**Hand-over after the visit: 2 inch ball valve**

The customer builds brewing, dairy and ethanol extraction skids. They want a hand-worked, quarter-turn, full-bore ball valve with clamp ends. It should come apart into three main pieces, so that their operators can clean it. We expect 6,000 a year.

**It must fit**
- Ferrules to ISO 2852 for 2 inch tube: 64 mm flange, groove circle 56.5 mm with R1.6, rim 2.85 mm, back 20°.
- 2 inch tube, 50.8 x 1.65 mm, bore 47.5 mm. Cleaning brushes pass through.
- At most 175 mm between ferrule faces.
- The line's pipe clamps stand up to 55 mm off the pipe axis. A gloved hand needs 25 mm above them.
- Nothing higher than 110 mm above the pipe axis. The handle reaches at most 180 mm from its pivot.
- At most 3.5 kg, since short hoses carry some of the valves.

**Duty**
- Lines run at 10 bar. There the handle may need 150 N at most.
- Their insurer wants the cold shell good for 60 bar.
- Shut, no visible leak at 5 bar of air.
- Product and wetted parts see -45 to 130 °C: cold ethanol, hot caustic, steam. The valve also goes into a 121 °C autoclave. No chlorine bleach is used.
- Valves are shut full of cold liquid, then warm up. That mustn't burst them.
- Rinsing is done half open, and the handle must stay there. No pockets that a rinse can't reach.
- Stripping with ordinary spanners.

**Cost**
45 euros ex works, tested. They buy on price.

**Our side**
We are a medium-sized valve maker with presses, welding, grinding, polishing, machining and a test bench. Around us are foundries, forges, plastics and rubber moulders, laser cutters, spring makers and fastener dealers.

The designer's answer:

**What the line asks of the valve**

Three loads size the valve.

- **Shell.** I design for 69 bar, which leaves room over the 60 bar asked, and test at 1.5 times that, 104 bar.
- **Hand.** I size the drive for 30 N m, a hard push of 215 N at 140 mm from the stem.
- **Heat.** Liquid shut in the valve must find a way out as it expands.

The price and the ban on bleach settle the metal. 304 stands ethanol, caustic and steam, and costs less than 316L, whose extra resistance to chlorides isn't needed. Everything soft that the product touches is PTFE, which covers the whole temperature range.

**A ball that floats**

A ball on two trunnions would turn more easily under pressure, but it needs a lower bearing, which adds cost and another pocket to clean. A floating ball is pushed into the downstream seat.

At 10 bar the thrust is 1 MPa x 2,460 mm² (56 mm mean contact diameter) = 2.5 kN. Divided by 0.66 for the slope of the seat, and multiplied by a friction of 0.045 and a 31 mm arm, that adds about 5.3 N m. I accept that and let the ball float.

The ball must be larger than 47.5 x √2 = 67 mm, or its own bore would break into the sealing ring when shut. At 74 mm, about 5 mm of land remains at the narrowest place, measured along the ball. The stem's tang sits in a slot across the ball's bore. When shut, the slot lies along the pipe, so the ball can slide downstream.

**Seats that fill the cavity**

Two narrow ring seats, starting 20 mm either side of centre, would leave about 30 cm³ of stale product round the ball. I use two PTFE cups instead. They lie 0.3 mm off the ball outside the sealing face, with 1 mm between them.

Each cup stands on its outer heel, and the lip round the port is free behind by up to 0.6 mm. The lip's face is a 38 mm radius set 1.75 mm back, so it stands about 0.45 mm into the ball's path and is sprung. That gives an estimated 1.1 kN of preload for sealing at low pressure.

Trapped liquid should lift the lips at 15 to 20 bar above the line, also an estimate. Open or half open, a 4 mm vent from the slot joins the cavity to the bore for rinsing.

**Four long bolts outside a thin barrel**

The body is a barrel with a 77 mm chamber. The barrel's wall is thinnest, 3.0 mm, round the 81 mm gasket counterbores. Hoop stress there is 6.9 x 40.5 / 3.0 = 93 MPa, under half of 304's 205 MPa yield.

Such a wall can't take tapped holes, so four M10 bolts run past the barrel from cap to cap. At the shell test the caps are pushed apart by 10.4 MPa x 5,153 mm² = 54 kN. The bolts, greased and tightened to 28 N m beyond the lock nuts' drag, clamp about 62 kN. That is 15.5 kN each, or 267 MPa on the thread. The 8 kN left over must also cover the gaskets' crush and the scatter of tightening, and it isn't shown that it does. The bolts' real load is to be measured, and the torque, with the ears' stress, settled from that before release. Four M8 bolts at 70% of proof load would give 46 kN, which is too little.

Full round flanges out to the same 119 mm would add about 0.36 kg a cap and take the valve to 4.1 kg. Four ears on each cap bring it to 3.42 kg as drawn. Two ears on the body guide the upper bolts.

The cap ears are 11.75 mm thick. Each carries 15.5 kN x 6 mm on a section 26 mm wide, which gives about 155 MPa and is about half of what would bend the ear fully. At 9.25 mm it would be about 250 MPa, and the surface would yield at the first tightening. That is too close for what holds the caps on.

Each cap has a 2.5 mm tongue that centres it and crushes a PTFE gasket from 2.8 to 2.5 mm. Then metal meets metal, so the squeeze doesn't depend on the spanner.

**A stem that can't blow out**

The stem goes in from inside. Its 20 mm collar can't pass the 16 mm hole, and pressure beds it on a PTFE washer.

Above that are three nested PTFE rings under a screwed gland. An EPDM O-ring would be simpler, but at -45 °C it is at the end of its range. The gland has 1.5 mm of take-up for wear.

**A handle over the pipe clamps**

At 10 bar the handle needs about 10.5 N m of breakaway (estimated) plus 5.3 N m. A 100 mm lever held at 80 mm would take nearly 200 N. A 160 mm lever held at 140 mm takes about 113 N.

A straight strip in its sleeve would pass only 9.5 mm above the pipe clamps. A 23 mm crank raises that to 32.5 mm.

The lever is 25 x 4 mm strip. Its edges meet one cast post beside the neck: behind the stem when open, in front of it when shut. A ball pushed past shut can let hot caustic through, so the post must bear the whole 30 N m. At worst that is 2.4 kN, 12.5 mm from the stem's axis and 9 mm above the post's brace, or about 130 MPa in its 10 x 10 mm section. A bent-down tab 9 mm wide would take only about 5 N m beyond friction with a margin, and a separate stop plate is one more part to pay for.

The neck also has two lugs for a lock slide, which this lever doesn't have. A soft silicone sleeve covers the grip. One of TPE would have to come off before the autoclave.

**How 6,000 a year are made**

- **Body, caps, ball:** investment cast, then machined where they seal or fit. A cap cut from solid would start as 4.2 kg of bar for about 0.7 kg of part. Casting asks for fillets and about 1 mm of stock on machined faces.
- **Stem, gland:** turned from bar, with flats milled. The stem's thread gets a run-out groove.
- **PTFE parts:** turned from sintered tube, because PTFE can't be injection moulded.
- **Lever:** made in a progressive die, with bend radii above the strip's thickness. The stem hole is close to a bend, so it is broached afterwards.
- **Sleeve:** moulded over a blade core.
- **Bought:** M10 x 105 A2-70 bolts, and all-metal lock nuts in M10 and M14 x 1.5. Nylon inserts bear less heat. All-metal nuts lose their grip with use too, and must be replaced when they turn freely.

**Putting it together**

1. Put the washer on the stem and pass the stem up through the neck.
2. Drop in the three packing rings and screw in the gland.
3. Slide the ball, in its shut position, onto the tang, then turn it open.
4. Add seats, gaskets and caps from both ends.
5. Grease the bolts, pass them through and tighten the nuts crosswise to 28 N m beyond their drag.
6. Pull the sleeve over the lever, then fit lever and greased lock nut, at 20 N m beyond the nut's drag.
7. Cycle the valve and test seats and shell.

**Check against the brief**

| Target | Verdict |
|---|---|
| Ferrules, 47.5 mm bore | Met. Play in the drive lets the ball lag 0.6°, which puts its port edges up to 0.3 mm out of line |
| Length 175 mm | Met, 156 mm |
| Height 110 mm, reach 180 mm | Met, 93.5 and 161 mm over the sleeve |
| 25 mm over the pipe clamps | Met, 32.5 mm |
| 3.5 kg | 3.42 kg as drawn, which leaves 80 g for the spread of the castings; to be weighed |
| 150 N at 10 bar | To be tested; about 113 N expected |
| 60 bar cold shell | Designed for 69 bar; to be proved at 104 bar |
| Tight at 5 bar of air | To be tested |
| -45 to 130 °C, autoclave | Wetted materials suit; sealing after heat and cold to be tested. With its silicone sleeve and all-metal lock nuts the valve goes into the autoclave whole. Stainless nuts of that kind can gall even when greased, above all the lever's, since the flats break the stem's thread, so repeated stripping is to be tested |
| Warming when shut | To be tested |
| Stays half open | By friction, estimated at 6 N m; to be tested |
| No unrinsed pockets | Cavity filled and vented, but a narrow gap stays behind each seat's lip; rinsing to be tested |
| Ordinary spanners | Met for stripping: 16, 17, 19 and 22 mm. With the lever on, the gland has only 6.5 mm of height for a spanner and needs a thin one. The stop post beside the gland leaves an open spanner an estimated 60° of swing |
| 45 euros | Not costed, which must be done for 6,000 a year before release. 304, castings and the floating ball serve it; the thick ears, silicone sleeve and all-metal nuts add to it |

**Weak spots**

- **Lever flats.** At 30 N m the lever reaches an estimated three quarters of yield, and the edges of its flats come near it. The stress there has to be worked out in detail, and the strip made thicker if it yields.
- **Full pressure.** Turning the ball against 69 bar takes an estimated 30 to 38 N m, as PTFE's friction falls with load. That can be more than the drive is sized for, and the seats take a small permanent set. The pipe clamps limit most lines well below that, but not all. This stays open: either stem and lever are made stronger, or the highest pressure at which the valve may be turned is worked out, put to the customer and marked on the body.

design.py (build123d, millimetres) builds the pieces and their assembly, and ends with product, the parts list, where each made piece names the folder of its shop programs. Its other words: bodies: what moves as one, the first standing still; joins: how the copies of a body hold; joints: a tree, each at 0 in the pose drawn; holds_by: the pair that keeps a setting, or hand, or load; stops: copies that meet at the end of a range; order: each copy with the way it comes from, and how far; show: about six seconds of the product at work; yearly: how many are made in a year; spec: the ratings, loads, sizes and flows of such a product.

FILE: design.py
"""2 inch three-piece sanitary ball valve with clamp ends. The pipe runs along X, the stem along Z."""
from math import cos, hypot, radians, sin, sqrt, tan

from build123d import *


# Lengths along the pipe and heights up the stem count from the centre of the ball.
face_to_face, bore_d = 156, 47.5
ajar = 3.5

# Ferrule: tri-clamp 64 (2 inch, ISO 2852)
ferrule_d, ferrule_rim, ferrule_back, groove_circle, groove_r = 64, 2.85, 20, 56.5, 1.6

# End cap
flange_d, flange_t, tube_d, tube_fillet = 87, 12.75, 53, 2.5
bolt_pitch, bolt_hole, ear_r, ear_flare, ear_setback, ear_round = 70, 10.5, 10, 22, 1, 1
spigot_h, spigot_play, pocket_depth = 2.5, 0.1, 1  # a tongue that traps the gasket, round a pocket for the seat
edge_break = 0.3

# Body
body_l, waist_d, collar_l, collar_ramp = 64.5, 84, 6.5, 2
rib_widths, panel_w, panel_y = (8, 18), 15, 42.3
neck_d, neck_top, neck_chamfer, cast_fillet = 28, 59, 0.5, 2
guide_t, guide_r, guide_round = 6, 9.5, 2
lock_lug_w, lock_lug_t, lock_lug_reach = 9.5, 3.5, 21
stop_w, stop_foot, brace_w, lug_round = 10, 33, 8, 0.6  # the post's foot ends in the barrel's wall
chamber_d, register_d, register_depth = 77, 81, 5
stem_hole, recess_d, recess_top = 16, 21, 41
box_d, box_floor, box_lead = 20, 43.5, 0.5  # the stuffing box is narrower than the thread's crests, behind a lead-in cone
gland_thread, fine_pitch, neck_thread_l, neck_relief_d, relief_w = 22, 1.5, 6.5, 22.3, 2.5

# Ball, seats and seals
ball_d, ball_l, port_round, slot_w, slot_floor, vent_d = 74, 55.5, 1, 10, 30, 4
seat_d, seat_gap, cup_play, ring_play = 76.7, 0.5, 0.3, 0.1
seat_face_r, seat_face_offset = 38, 1.75  # a sphere flatter than the ball, which bends the lip back by 0.4
lip_relief, heel_d = 0.6, 70  # room behind the lip, running out at the heel
gasket_d, gasket_bore, gasket_h = 81.1, 77.7, 2.8  # free sizes: pressed into the body, and crushed to 2.5 before the cap lands
washer_t, vee_angle, packing_heights = 1.5, 120, (1.5, 2, 2.5)
packing_grip, packing_crush = 0.04, 0.2  # a side on stem and box, and of the stack under the gland

# Stem and gland
stem_thread, stem_flats, stem_top, stem_chamfer = 14, 10, 86, 1
stem_d, stem_collar_d, stem_collar_t, tang_w, tang_end = 15.9, 20, 2.2, 9.9, 30.5
drive_d, drive_h, drive_lead, stem_relief_d = 15.6, 3.7, 0.5, 11.7  # the plain, wider length that carries the lever
gland_af, gland_hex_h, gland_top = 19, 3.5, 63.5
gland_bore, gland_nose_d, gland_nose_l = 16.1, 19.8, 2

# Lever and sleeve
lever_t = 4
lever_w, lever_z, lever_reach = 25, 65.5, 160
crank_x, crank_rise, crank_angle, crank_r = 17.5, 23, 45, 8
tail_l = 25  # behind the stem, to meet the stop
tip_l, tip_w, tip_round, lever_corner, lever_play = 9, 12, 10, 3, 0.05
sleeve_wall, sleeve_round, sleeve_mouth = 1, 2, 37
sleeve_grip = 0.25  # stretch a side

# Bought: M10 bolts with a reduced shank, and all-metal lock nuts DIN 980 (thread, across flats, height)
bolt_d, bolt_l, bolt_shank, bolt_af, bolt_head = 10, 105, 8.8, 16, 6.4
bolt_face_d, bolt_face_h = 14.6, 0.5
bolt_lead, bolt_thread_l = 1.5, 18
body_nut, lever_nut = (bolt_d, 17, 10), (stem_thread, 22, 14)
nut_hex, nut_crown = 0.72, 0.15  # shares of the nut's height

axis_z = bolt_pitch / 2 + ear_r
bolt_r = bolt_pitch / sqrt(2)
body_x = body_l / 2
cap_l = face_to_face / 2 - body_x
seat_back = body_x - spigot_h + pocket_depth
gasket_x = body_x - register_depth
lug_top = neck_top - neck_chamfer
neck_core_d = gland_thread - fine_pitch
neck_thread_z = neck_top - neck_thread_l
neck_relief_z = neck_thread_z - relief_w
drive_top = lever_z + drive_h
collar_top = recess_top - washer_t
gland_z = box_floor + sum(packing_heights) - packing_crush
# Each packing ring: height, groove below, ridge above
packing = list(zip(packing_heights, (False, True, True), (True, True, False)))
packing_d, packing_bore = box_d + 2 * packing_grip, stem_d - 2 * packing_grip
ferrule_root = cap_l - ferrule_rim - (ferrule_d - tube_d) / 2 * tan(radians(ferrule_back))
gland_chamfer = (gland_thread - gland_af) / 2 * tan(radians(30))
crank_run = crank_rise / tan(radians(crank_angle))
grip_z = lever_z + lever_t / 2 + crank_rise


def near(shapes, *points):
    """Of the vertices or edges, the one nearest to each point."""
    return [shapes.sort_by_distance(p)[0] for p in points]


def body_casting():
    """The outside of the body, before it is bored."""
    collar_x, collar_r, waist_r = body_x - collar_l, flange_d / 2, waist_d / 2
    with BuildPart(mode=Mode.PRIVATE) as neck:
        # One web gives the guide ears of both upper bolts
        with BuildSketch(Plane.YZ) as web:
            top, apex = bolt_pitch / 2 + guide_r, -guide_r * sqrt(2)
            Polygon((0, apex), (top - apex, top), (apex - top, top), align=None)
            fillet(web.vertices().group_by(Axis.Y)[-1], guide_r)
        extrude(amount=guide_t / 2, both=True)
        fillet(neck.edges().filter_by(Axis.X, reverse=True), guide_round)
        with BuildSketch():
            Circle(neck_d / 2)
        extrude(amount=lug_top)
    with BuildPart(mode=Mode.PRIVATE) as lugs:
        # Lugs for a lock slide, which this lever doesn't have
        with Locations((0, 0, lug_top)):
            with PolarLocations(0, 2, -90, 180):
                Box(lock_lug_reach, lock_lug_w, lock_lug_t, align=(Align.MIN, Align.CENTER, Align.MAX))
        fillet(lugs.edges().filter_by(Axis.Z).filter_by(lambda e: hypot(e.center().X, e.center().Y) > neck_d / 2), lug_round)
        # One post stops the lever's edge at both ends of the stroke; a brace ties it to the neck
        with Locations((0, 0, lug_top)):
            with PolarLocations(0, 1, -135):
                Box((lever_w + stop_w) / sqrt(2), brace_w, lug_top - stop_foot, align=(Align.MIN, Align.CENTER, Align.MAX))
        with BuildSketch(Plane.XY.offset(stop_foot)):
            with Locations((-lever_w / 2, -lever_w / 2)):
                RectangleRounded(stop_w, stop_w, lug_round, align=(Align.MAX, Align.MAX))
        extrude(amount=lever_z + lever_t - stop_foot)
    with BuildPart() as body:
        with BuildSketch():
            half = [(collar_x - collar_ramp, waist_r), (collar_x, collar_r), (body_x, collar_r), (body_x, 0)]
            Polygon(*[(-x, -r) for x, r in half[::-1]], *[(x, -r) for x, r in half], align=None)
        revolve(axis=Axis.X)
        add(neck)
        fillet(body.edges(Select.NEW), cast_fillet)
        add(lugs)
        # Ribs from the neck to the collars
        for x, width in zip((0, collar_x), rib_widths):
            with BuildSketch(Plane.YZ.offset(x)):
                Circle(collar_r)
                flank = collar_r - chamber_d / 2
                with Locations((0, collar_r)):
                    Trapezoid(width + 2 * flank, flank, 45, align=(Align.CENTER, Align.MAX), mode=Mode.INTERSECT)
            extrude(amount=-collar_x)
        # Flat side panel
        with BuildSketch(Plane.XZ):
            Rectangle(2 * collar_x, panel_w)
        extrude(amount=panel_y)
    return body.part


def make_body():
    with BuildPart() as body:
        add(body_casting())
        with Locations((0, 0, lug_top)):
            Cone(neck_d / 2, neck_d / 2 - neck_chamfer, neck_chamfer, align=(Align.CENTER, Align.CENTER, Align.MIN))
        with BuildSketch():
            half = [(gasket_x, chamber_d / 2), (gasket_x, register_d / 2), (body_x, register_d / 2), (body_x, 0)]
            Polygon(*[(-x, r) for x, r in half[::-1]], *half, align=None)
        revolve(axis=Axis.X, mode=Mode.SUBTRACT)
        rims = (body_x, flange_d), (body_x, register_d), (gasket_x, chamber_d)
        chamfer(near(body.edges(), *[(way * x, 0, -d / 2) for way in (1, -1) for x, d in rims]), edge_break)
        # Stem bore: recess for the collar, guide, stuffing box, lead-in, relief and gland thread
        with BuildSketch(Plane.XZ):
            bore = [(0, 0), (recess_d, 0), (recess_d, recess_top), (stem_hole, recess_top), (stem_hole, box_floor), (box_d, box_floor),
                    (box_d, neck_relief_z - box_lead), (neck_core_d, neck_relief_z), (neck_relief_d, neck_relief_z), (neck_relief_d, neck_thread_z),
                    (gland_thread, neck_thread_z), (gland_thread, lug_top), (gland_thread + 2 * neck_chamfer, neck_top), (0, neck_top)]
            Polygon(*[(d / 2, z) for d, z in bore], align=None)
        revolve(mode=Mode.SUBTRACT)
        with BuildSketch(Plane.YZ):
            with Locations((0, bolt_pitch / 2)), GridLocations(bolt_pitch, 0, 2, 1):
                Circle(bolt_hole / 2)
        extrude(amount=guide_t, both=True, mode=Mode.SUBTRACT)
    return body.part


def cap_flange():
    """The cast flange with its four ears, from the joint face outward."""
    with BuildPart() as flange:
        with BuildSketch(Plane.YZ.offset(ear_setback), mode=Mode.PRIVATE) as ear:
            tip = bolt_r + ear_r / sin(radians(ear_flare))
            root = flange_d / 3
            half = (tip - root) * tan(radians(ear_flare))
            Polygon((root, -half), (tip, 0), (root, half), align=None)
            fillet(ear.vertices().sort_by(Axis.X)[-1], ear_r)
        with BuildSketch(Plane.YZ.offset(ear_setback)):
            Circle(flange_d / 2)
            with PolarLocations(0, 4):
                add(ear.sketch_local)
        extrude(amount=flange_t - ear_setback)
        fillet(flange.edges().filter_by(Plane.YZ), ear_round)
        with BuildSketch(Plane.YZ):
            Circle(flange_d / 2)
        extrude(amount=flange_t / 2)
        fillet(flange.edges().filter_by(Plane.YZ).filter_by(lambda e: e.is_interior), ear_setback / 2)
    return flange.part


def make_end_cap():
    spigot_r, floor = (register_d - spigot_play) / 2, pocket_depth - spigot_h
    with BuildPart() as cap:
        add(cap_flange())
        chamfer(cap.edges().group_by(Axis.X)[0], edge_break)
        with BuildSketch() as section:
            Polygon((floor, 0), (cap_l, 0), (cap_l, ferrule_d / 2), (cap_l - ferrule_rim, ferrule_d / 2), (ferrule_root, tube_d / 2),
                    (flange_t, tube_d / 2), (flange_t, spigot_r), (-spigot_h, spigot_r), (-spigot_h, chamber_d / 2), (floor, chamber_d / 2), align=None)
            fillet(near(section.vertices(), (ferrule_root, tube_d / 2), (flange_t, tube_d / 2)), tube_fillet)
            chamfer(near(section.vertices(), (cap_l, ferrule_d / 2), (-spigot_h, spigot_r)), edge_break)
            with Locations((cap_l, groove_circle / 2)):
                Circle(groove_r, mode=Mode.SUBTRACT)
        revolve(axis=Axis.X)
        with BuildSketch(Plane.YZ):
            Circle(bore_d / 2)
            with PolarLocations(bolt_r, 4):
                Circle(bolt_hole / 2)
        extrude(amount=cap_l, both=True, mode=Mode.SUBTRACT)
    return cap.part


def make_ball():
    """Bore along X; the slot lies across it, so that the shut ball floats downstream. The vent joins the body's cavity to the bore."""
    with BuildPart() as ball:
        with BuildSketch() as section:
            Circle(ball_d / 2)
            with Locations((0, bore_d / 2)):
                Rectangle(ball_l, ball_d, align=(Align.CENTER, Align.MIN), mode=Mode.INTERSECT)
            fillet(section.vertices().group_by(Axis.Y)[1], port_round)
        revolve(axis=Axis.X)
        with Locations((0, 0, slot_floor)):
            Box(slot_w, ball_d, ball_d, align=(Align.CENTER, Align.CENTER, Align.MIN), mode=Mode.SUBTRACT)
            Hole(vent_d / 2, slot_floor)
    return ball.part


def make_seat():
    """Cavity-filling cup, drawn free. It stands on its heel, and the lip round the port is a spring on the ball.

    Line pressure closes the relief and beds the ball on the whole face; pressure trapped in the cavity lifts the lip.
    """
    with BuildPart() as seat:
        with BuildSketch() as section:
            Polygon((seat_gap, bore_d / 2), (seat_back - lip_relief, bore_d / 2), (seat_back, heel_d / 2), (seat_back, seat_d / 2), (seat_gap, seat_d / 2), align=None)
            chamfer(section.vertices().group_by(Axis.Y)[-1], edge_break)
            with BuildSketch(mode=Mode.SUBTRACT):
                Circle(ball_d / 2 + cup_play)
                with Locations((-seat_face_offset, 0)):
                    Circle(seat_face_r, mode=Mode.INTERSECT)
        revolve(axis=Axis.X)
        # Notch for the stem's collar
        with BuildSketch():
            Circle(recess_d / 2)
        extrude(amount=chamber_d, mode=Mode.SUBTRACT)
    return seat.part


def ring(outer_d, inner_d, height):
    with BuildPart() as piece:
        with BuildSketch():
            Circle(outer_d / 2)
            Circle(inner_d / 2, mode=Mode.SUBTRACT)
        extrude(amount=height)
    return piece.part


def make_body_gasket():
    return ring(gasket_d, gasket_bore, gasket_h)


def make_thrust_washer():
    return ring(recess_d - 2 * ring_play, stem_hole, washer_t)


def packing_ring(height, groove, ridge):
    """One of the nested V-rings, with its lips toward the pressure."""
    inner, outer = packing_bore / 2, packing_d / 2
    middle, slope = (inner + outer) / 2, (outer - inner) / 2 / tan(radians(vee_angle / 2))
    with BuildPart() as piece:
        with BuildSketch(Plane.XZ):
            Polygon((inner, 0), (middle, groove * slope), (outer, 0), (outer, height), (middle, height + ridge * slope), (inner, height), align=None)
        revolve()
    return piece.part


def make_packing_base():
    return packing_ring(*packing[0])


def make_packing_vee():
    return packing_ring(*packing[1])


def make_packing_top():
    return packing_ring(*packing[2])


def make_stem():
    """The collar keeps it from blowing out; the lever sits below the thread on wide plain flats, clamped on the shoulder under them."""
    collar_z = collar_top - stem_collar_t
    with BuildPart() as stem:
        with BuildSketch(Plane.XZ) as section:
            outside = [(0, tang_end), (stem_collar_d, tang_end), (stem_collar_d, collar_top), (stem_d, collar_top), (stem_d, lever_z - drive_lead),
                       (drive_d, lever_z), (drive_d, drive_top), (stem_relief_d, drive_top), (stem_relief_d, drive_top + relief_w),
                       (stem_thread, drive_top + relief_w), (stem_thread, stem_top), (0, stem_top)]
            Polygon(*[(d / 2, z) for d, z in outside], align=None)
            chamfer(near(section.vertices(), (stem_thread / 2, stem_top)), stem_chamfer)
        revolve()
        # The flats lie along the ball's bore, the tang across it
        with Locations((0, 0, lever_z)), GridLocations(0, stem_flats - lever_play + stem_d, 1, 2):
            Box(stem_d, stem_d, stem_top, align=(Align.CENTER, Align.CENTER, Align.MIN), mode=Mode.SUBTRACT)
        with Locations((0, 0, collar_z)), GridLocations(tang_w + stem_collar_d, 0, 2, 1):
            Box(stem_collar_d, stem_collar_d, collar_z, align=(Align.CENTER, Align.CENTER, Align.MAX), mode=Mode.SUBTRACT)
    return stem.part


def make_gland():
    thread_r, thread_z, hex_z = gland_thread / 2, gland_z + gland_nose_l, gland_top - gland_hex_h
    lead = thread_r - gland_nose_d / 2
    with BuildPart() as gland:
        with BuildSketch(Plane.XZ):
            Polygon((gland_bore / 2, gland_z), (gland_nose_d / 2, gland_z), (gland_nose_d / 2, thread_z), (thread_r, thread_z + lead),
                    (thread_r, gland_top - gland_chamfer), (gland_af / 2, gland_top), (gland_bore / 2, gland_top), align=None)
        revolve()
        with BuildSketch(Plane.XY.offset(hex_z)):
            Circle(gland_thread)
            RegularPolygon(gland_af / 2, 6, major_radius=False, mode=Mode.SUBTRACT)
        extrude(amount=gland_hex_h, mode=Mode.SUBTRACT)
    return gland.part


def lever_path():
    """The middle of the strip, from behind the tail to past the tip."""
    z = lever_z + lever_t / 2
    with BuildLine(Plane.XZ, mode=Mode.PRIVATE) as path:
        FilletPolyline((-tail_l - tip_l, z), (crank_x, z), (crank_x + crank_run, grip_z), (lever_reach + tip_l, grip_z),
                       radius=crank_r + lever_t / 2)
    return path.wire()


def lever_plan(grow=0):
    """The lever's outline from above."""
    half = [(-tail_l, lever_w / 2), (lever_reach - tip_l, lever_w / 2), (lever_reach, tip_w / 2)]
    with BuildSketch(mode=Mode.PRIVATE) as plan:
        Polygon(*[(x, -y) for x, y in half], *half[::-1], align=None)
        fillet(plan.vertices().filter_by_position(Axis.X, 0, lever_reach), tip_round)
        fillet(plan.vertices().group_by(Axis.X)[0], lever_corner)
        if grow:
            offset(amount=grow)
    return plan.sketch


def strip(grow=0):
    """The bent strip, grown all round by so much."""
    path = lever_path()
    with BuildPart() as piece:
        with BuildSketch(Plane.YZ.offset(-tail_l - tip_l)):
            with Locations((0, lever_z + lever_t / 2)):
                Rectangle(2 * lever_w, lever_t + 2 * grow)
        sweep(path=path)
        extrude(lever_plan(grow), amount=2 * grip_z, mode=Mode.INTERSECT)
    return piece.part


def make_lever():
    with BuildPart() as lever:
        add(strip())
        with BuildSketch(Plane.XY.offset(lever_z)):
            Circle(drive_d / 2 + lever_play)
            Rectangle(lever_w, stem_flats, mode=Mode.INTERSECT)
        extrude(amount=lever_t, mode=Mode.SUBTRACT)
    return lever.part


def sleeve_outside():
    with BuildPart() as sleeve:
        add(strip(sleeve_wall))
        middle = crank_x + crank_run / 2
        split(bisect_by=Plane.YZ.offset(middle))
        rim = sleeve.edges().filter_by(Axis.Z, reverse=True).filter_by_position(Axis.X, middle + 1, 2 * lever_reach)
        fillet(rim.filter_by(lambda e: abs(e.center().Y) > 1 or e.center().X > lever_reach), sleeve_round)
        split(bisect_by=Plane.YZ.offset(sleeve_mouth))
    return sleeve.part


def make_sleeve():
    with BuildPart() as sleeve:
        add(sleeve_outside())
        add(strip(-sleeve_grip), mode=Mode.SUBTRACT)
    return sleeve.part


def hexagon(af, height):
    """A hexagon with the usual chamfers, standing on z = 0."""
    corner = af / 2 / cos(radians(30))
    rise = (corner - af / 2) * tan(radians(30))
    with BuildPart() as piece:
        with BuildSketch(Plane.XZ):
            Polygon((0, 0), (af / 2 - 0.1, 0), (corner + 0.1, rise), (corner + 0.1, height - rise), (af / 2 - 0.1, height), (0, height), align=None)
        revolve()
        with BuildSketch():
            RegularPolygon(af / 2, 6, major_radius=False)
        extrude(amount=height, mode=Mode.INTERSECT)
    return piece.part


def make_body_bolt():
    with BuildPart() as bolt:
        with Locations((0, 0, bolt_face_h)):
            add(hexagon(bolt_af, bolt_head - bolt_face_h))
        with BuildSketch(Plane.XY.offset(bolt_face_h)):
            RegularPolygon(bolt_af / 2, 6, major_radius=False)
        extrude(amount=bolt_head / 2)
        Cylinder(bolt_face_d / 2, bolt_face_h, align=(Align.CENTER, Align.CENTER, Align.MIN))
        with BuildSketch(Plane.XZ):
            z, lead = bolt_thread_l - bolt_l, (bolt_d - bolt_shank) / 2
            Polygon((0, 0), (0, -bolt_l), (bolt_shank / 2, -bolt_l), (bolt_d / 2, lead - bolt_l), (bolt_d / 2, z),
                    (bolt_shank / 2, z + lead), (bolt_shank / 2, 0), align=None)
        revolve()
    return bolt.part


def make_lock_nut(d, af, height):
    """All metal: the crown is squeezed, so that its thread grips."""
    with BuildPart() as nut:
        add(hexagon(af, nut_hex * height))
        with BuildSketch(Plane.XZ) as crown:
            with Locations((0, height)):
                Rectangle(af / 2 - 0.4, height / 3, align=(Align.MIN, Align.MAX))
            fillet(crown.vertices().group_by(Axis.X)[-1], nut_crown * height)
        revolve()
        with Locations((0, 0, height)):
            Hole(d / 2)
    return nut.part


if __name__ == "__main__":
    centre = Pos(0, 0, axis_z)
    spindle = centre * Rot(0, 0, ajar - 90)
    ends = [centre * Rot(0, 0, a) for a in (180, 0)]
    bolts = [centre * Pos(0, y * bolt_pitch / 2, z * bolt_pitch / 2) for z in (1, -1) for y in (-1, 1)]
    clamp_x = body_x + flange_t
    cap, seat, gasket = make_end_cap(), make_seat(), make_body_gasket()
    bolt, nut = make_body_bolt(), make_lock_nut(*body_nut)
    nuts = [at * Pos(clamp_x, 0, 0) * Rot(0, 90, 0) for at in bolts]
    on_lever = spindle * Pos(0, 0, lever_z + lever_t) * Rot(0, 0, 25)
    assembly = Compound(children=[
        centre * make_body(),  # Body-1
        *[end * Pos(body_x, 0, 0) * Rot(45, 0, 0) * cap for end in ends],  # End cap
        *[end * seat for end in ends],  # Seat
        *[end * Pos(gasket_x, 0, 0) * Rot(0, 90, 0) * gasket for end in ends],  # Body gasket
        spindle * make_ball(),  # Ball-1
        spindle * make_stem(),  # Stem-1
        centre * Pos(0, 0, collar_top) * make_thrust_washer(),  # Thrust washer-1
        centre * Pos(0, 0, box_floor) * make_packing_base(),  # Packing base-1
        centre * Pos(0, 0, box_floor + packing_heights[0]) * make_packing_vee(),  # Packing vee-1
        centre * Pos(0, 0, box_floor + sum(packing_heights[:2])) * make_packing_top(),  # Packing top-1
        centre * Rot(0, 0, 40) * make_gland(),  # Gland-1
        spindle * make_lever(),  # Lever-1
        spindle * make_sleeve(),  # Sleeve-1
        on_lever * make_lock_nut(*lever_nut),  # Lever nut-1
        *[at * Pos(-clamp_x, 0, 0) * Rot(0, -90, 0) * bolt for at in bolts],  # Body bolt
        *[at * nut for at in nuts],  # Body nut
    ])

steel, ptfe = {"material": "stainless steel 304", "finish": "stainless steel"}, {"material": "PTFE", "finish": "white plastic"}
along, up = [1, 0, 0], [0, 0, 1]
slot_way = [cos(radians(ajar)), sin(radians(ajar)), 0]
lever_way = [sin(radians(ajar)), -cos(radians(ajar)), 0]
grip_at = [(lever_reach - 20) * lever_way[0], (lever_reach - 20) * lever_way[1], axis_z + grip_z]
shut, opened = -ajar, 90 - ajar
# Degrees and N at the grip: the packing alone until the tang's play is taken up, breakaway, less while the ports cross the lips, seating
stroke = (0, 0), (0.7, 12), (2, 75), (12, 50), (45, 42), (78, 50), (90, 65)
rubbing = [["Seat-1", "Ball-1"], ["Seat-2", "Ball-1"], *[[f"Packing {ring}-1", "Stem-1"] for ring in ("base", "vee", "top")]]


def thread(male, d, pitch, z0, z1):
    return [{"male": male, "d": d, "pitch": pitch, "from": [0, 0, z0], "to": [0, 0, z1]}]


product = {
    "name": "2 inch three-piece tri-clamp ball valve",
    "yearly": 6000,
    "pieces": {
        "Body": {"folder": "body", **steel, "threads": thread(False, gland_thread, fine_pitch, neck_top, neck_thread_z)},
        "End cap": {"folder": "end_cap", **steel, "inside": "polished stainless steel"},
        "Ball": {"folder": "ball", **steel, "finish": "polished stainless steel"},
        "Stem": {"folder": "stem", **steel, "threads": thread(True, stem_thread, fine_pitch, stem_top, drive_top + relief_w)},
        # The gland is a setting with 1.5 of take-up left; drawn fixed at 13 N m, where it spreads the packing
        "Gland": {"folder": "gland", **steel, "threads": thread(True, gland_thread, fine_pitch, gland_z + gland_nose_l, gland_top - gland_hex_h)},
        "Lever": {"folder": "lever", **steel},
        "Sleeve": {"folder": "sleeve", "material": "silicone", "finish": "#2038f0 plastic"},
        "Seat": {"folder": "seat", **ptfe},
        "Body gasket": {"folder": "body_gasket", **ptfe},
        "Thrust washer": {"folder": "thrust_washer", **ptfe},
        "Packing base": {"folder": "packing_base", **ptfe},
        "Packing vee": {"folder": "packing_vee", **ptfe},
        "Packing top": {"folder": "packing_top", **ptfe},
        "Body bolt": {"bought": "hexagon bolt M10x105 A2-70, reduced shank", **steel, "threads": thread(True, bolt_d, bolt_lead, -bolt_l, bolt_thread_l - bolt_l)},
        "Body nut": {"bought": "all-metal lock nut DIN 980 M10 A2", **steel, "threads": thread(False, bolt_d, bolt_lead, 0, body_nut[2])},
        "Lever nut": {"bought": "all-metal lock nut DIN 980 M14x1.5 A2", **steel, "threads": thread(False, stem_thread, fine_pitch, 0, lever_nut[2])},
    },
    "bodies": {"housing": ["Body-1"], "spindle": ["Ball-1", "Stem-1", "Lever-1", "Sleeve-1", "Lever nut-1"]},
    "joins": [["Sleeve-1", "Lever-1", "press"],  # stretched on and held by friction
              *[[f"Body gasket-{n}", "Body-1", "press"] for n in (1, 2)]],
    "joints": [{"name": "lever", "type": "hinge", "on": "housing", "moves": "spindle", "at": [0, 0, axis_z], "axis": up,
                "range": [shut, opened], "holds_by": ["Seat-1", "Ball-1"]}],
    "stops": [{"joint": "lever", "at": a, "between": ["Lever-1", "Body-1"]} for a in (shut, opened)],
    "order": [
        {"put": ["Body-1"]},
        {"group": "stem", "steps": [{"put": ["Stem-1"]}, {"put": ["Thrust washer-1"], "from": up, "travel": 50}]},
        {"put": ["@stem"], "path": [[0, 0, -56], [60, 0, 0]]},
        *[{"put": [name], "from": up, "travel": 45} for name in ("Packing base-1", "Packing vee-1", "Packing top-1", "Gland-1")],
        {"put": ["Ball-1"], "path": [[30 * v for v in slot_way], [60, 0, 0]]},
        *[{"put": [f"{name}-{n}"], "from": [way, 0, 0], "travel": 50} for name in ("Seat", "Body gasket", "End cap") for n, way in ((1, -1), (2, 1))],
        {"put": [f"Body bolt-{n}" for n in range(1, 5)], "from": [-1, 0, 0], "travel": 135},
        *[{"put": [f"Body nut-{n}"], "from": along, "travel": 40} for n in (1, 4, 2, 3)],  # greased, crosswise, to 28 N m beyond their drag
        {"group": "handle", "steps": [{"put": ["Lever-1"]}, {"put": ["Sleeve-1"], "from": lever_way, "travel": 130}]},
        {"put": ["@handle"], "from": up, "travel": 40},
        {"put": ["Lever nut-1"], "from": up, "travel": 30},  # to 20 N m beyond its drag, which the shoulder bears
    ],
    "show": [{"move": {"lever": to}, "seconds": time} for to, time in ((opened, 2.2), (opened, 1), (shut, 2.2), (0, 0.6))],
    "spec": {
        "size": [face_to_face, None, None],
        "grams": 3420,
        "mates": [["End cap-1", "tri-clamp 64"], ["End cap-2", "tri-clamp 64"]],
        "wetted": ["Body-1", "End cap-1", "End cap-2", "Ball-1", "Seat-1", "Seat-2", "Body gasket-1", "Body gasket-2", "Stem-1", "Thrust washer-1",
                   "Packing base-1", "Packing vee-1"],
        "meets": ["water", "ethanol", "autoclave"],  # autoclaved whole
        "range_c": [-54, 149],  # of the wetted pieces
        "bar": 69,  # of the cold shell; the pipe clamps bear less
        "flows": [{"of": "water", "bar": 69, "in": [3 - face_to_face / 2, 0, axis_z], "out": [face_to_face / 2 - 3, 0, axis_z],
                   "open": {"lever": opened}, "shut": {"lever": shut}, "bore": bore_d}],
        "loads": [{"in": "Body-1", "bar": 69}, {"joint": "lever", "newton_metres": 30}],
        "acts": [
            # The valve is held by its body and pushed along the pipe onto the gasket's bead; the clamp that follows belongs to the line
            {"act": "seat ferrule on its gasket", "mate": "tri-clamp 64", "from": 0, "to": groove_r, "grip": "Body-1", "at": [0, -panel_y, axis_z],
             "by": ["bead of the line's gasket"], "curve": [[0, 0], [1, 3], [groove_r, 15]], "source": "estimate for a rubber gasket"},
            # With no pressure in the line; shutting off 69 bar takes 210 to 270 N
            {"act": "open valve", "joint": "lever", "from": shut, "to": opened, "grip": "Sleeve-1", "at": grip_at, "hold": "Body-1", "by": rubbing,
             "curve": [[shut + angle, force] for angle, force in stroke], "source": "worked"},
            {"act": "shut valve", "joint": "lever", "from": opened, "to": shut, "grip": "Sleeve-1", "at": grip_at, "hold": "Body-1", "by": rubbing,
             "curve": [[opened - angle, force] for angle, force in stroke], "source": "worked"},
        ],
    },
}
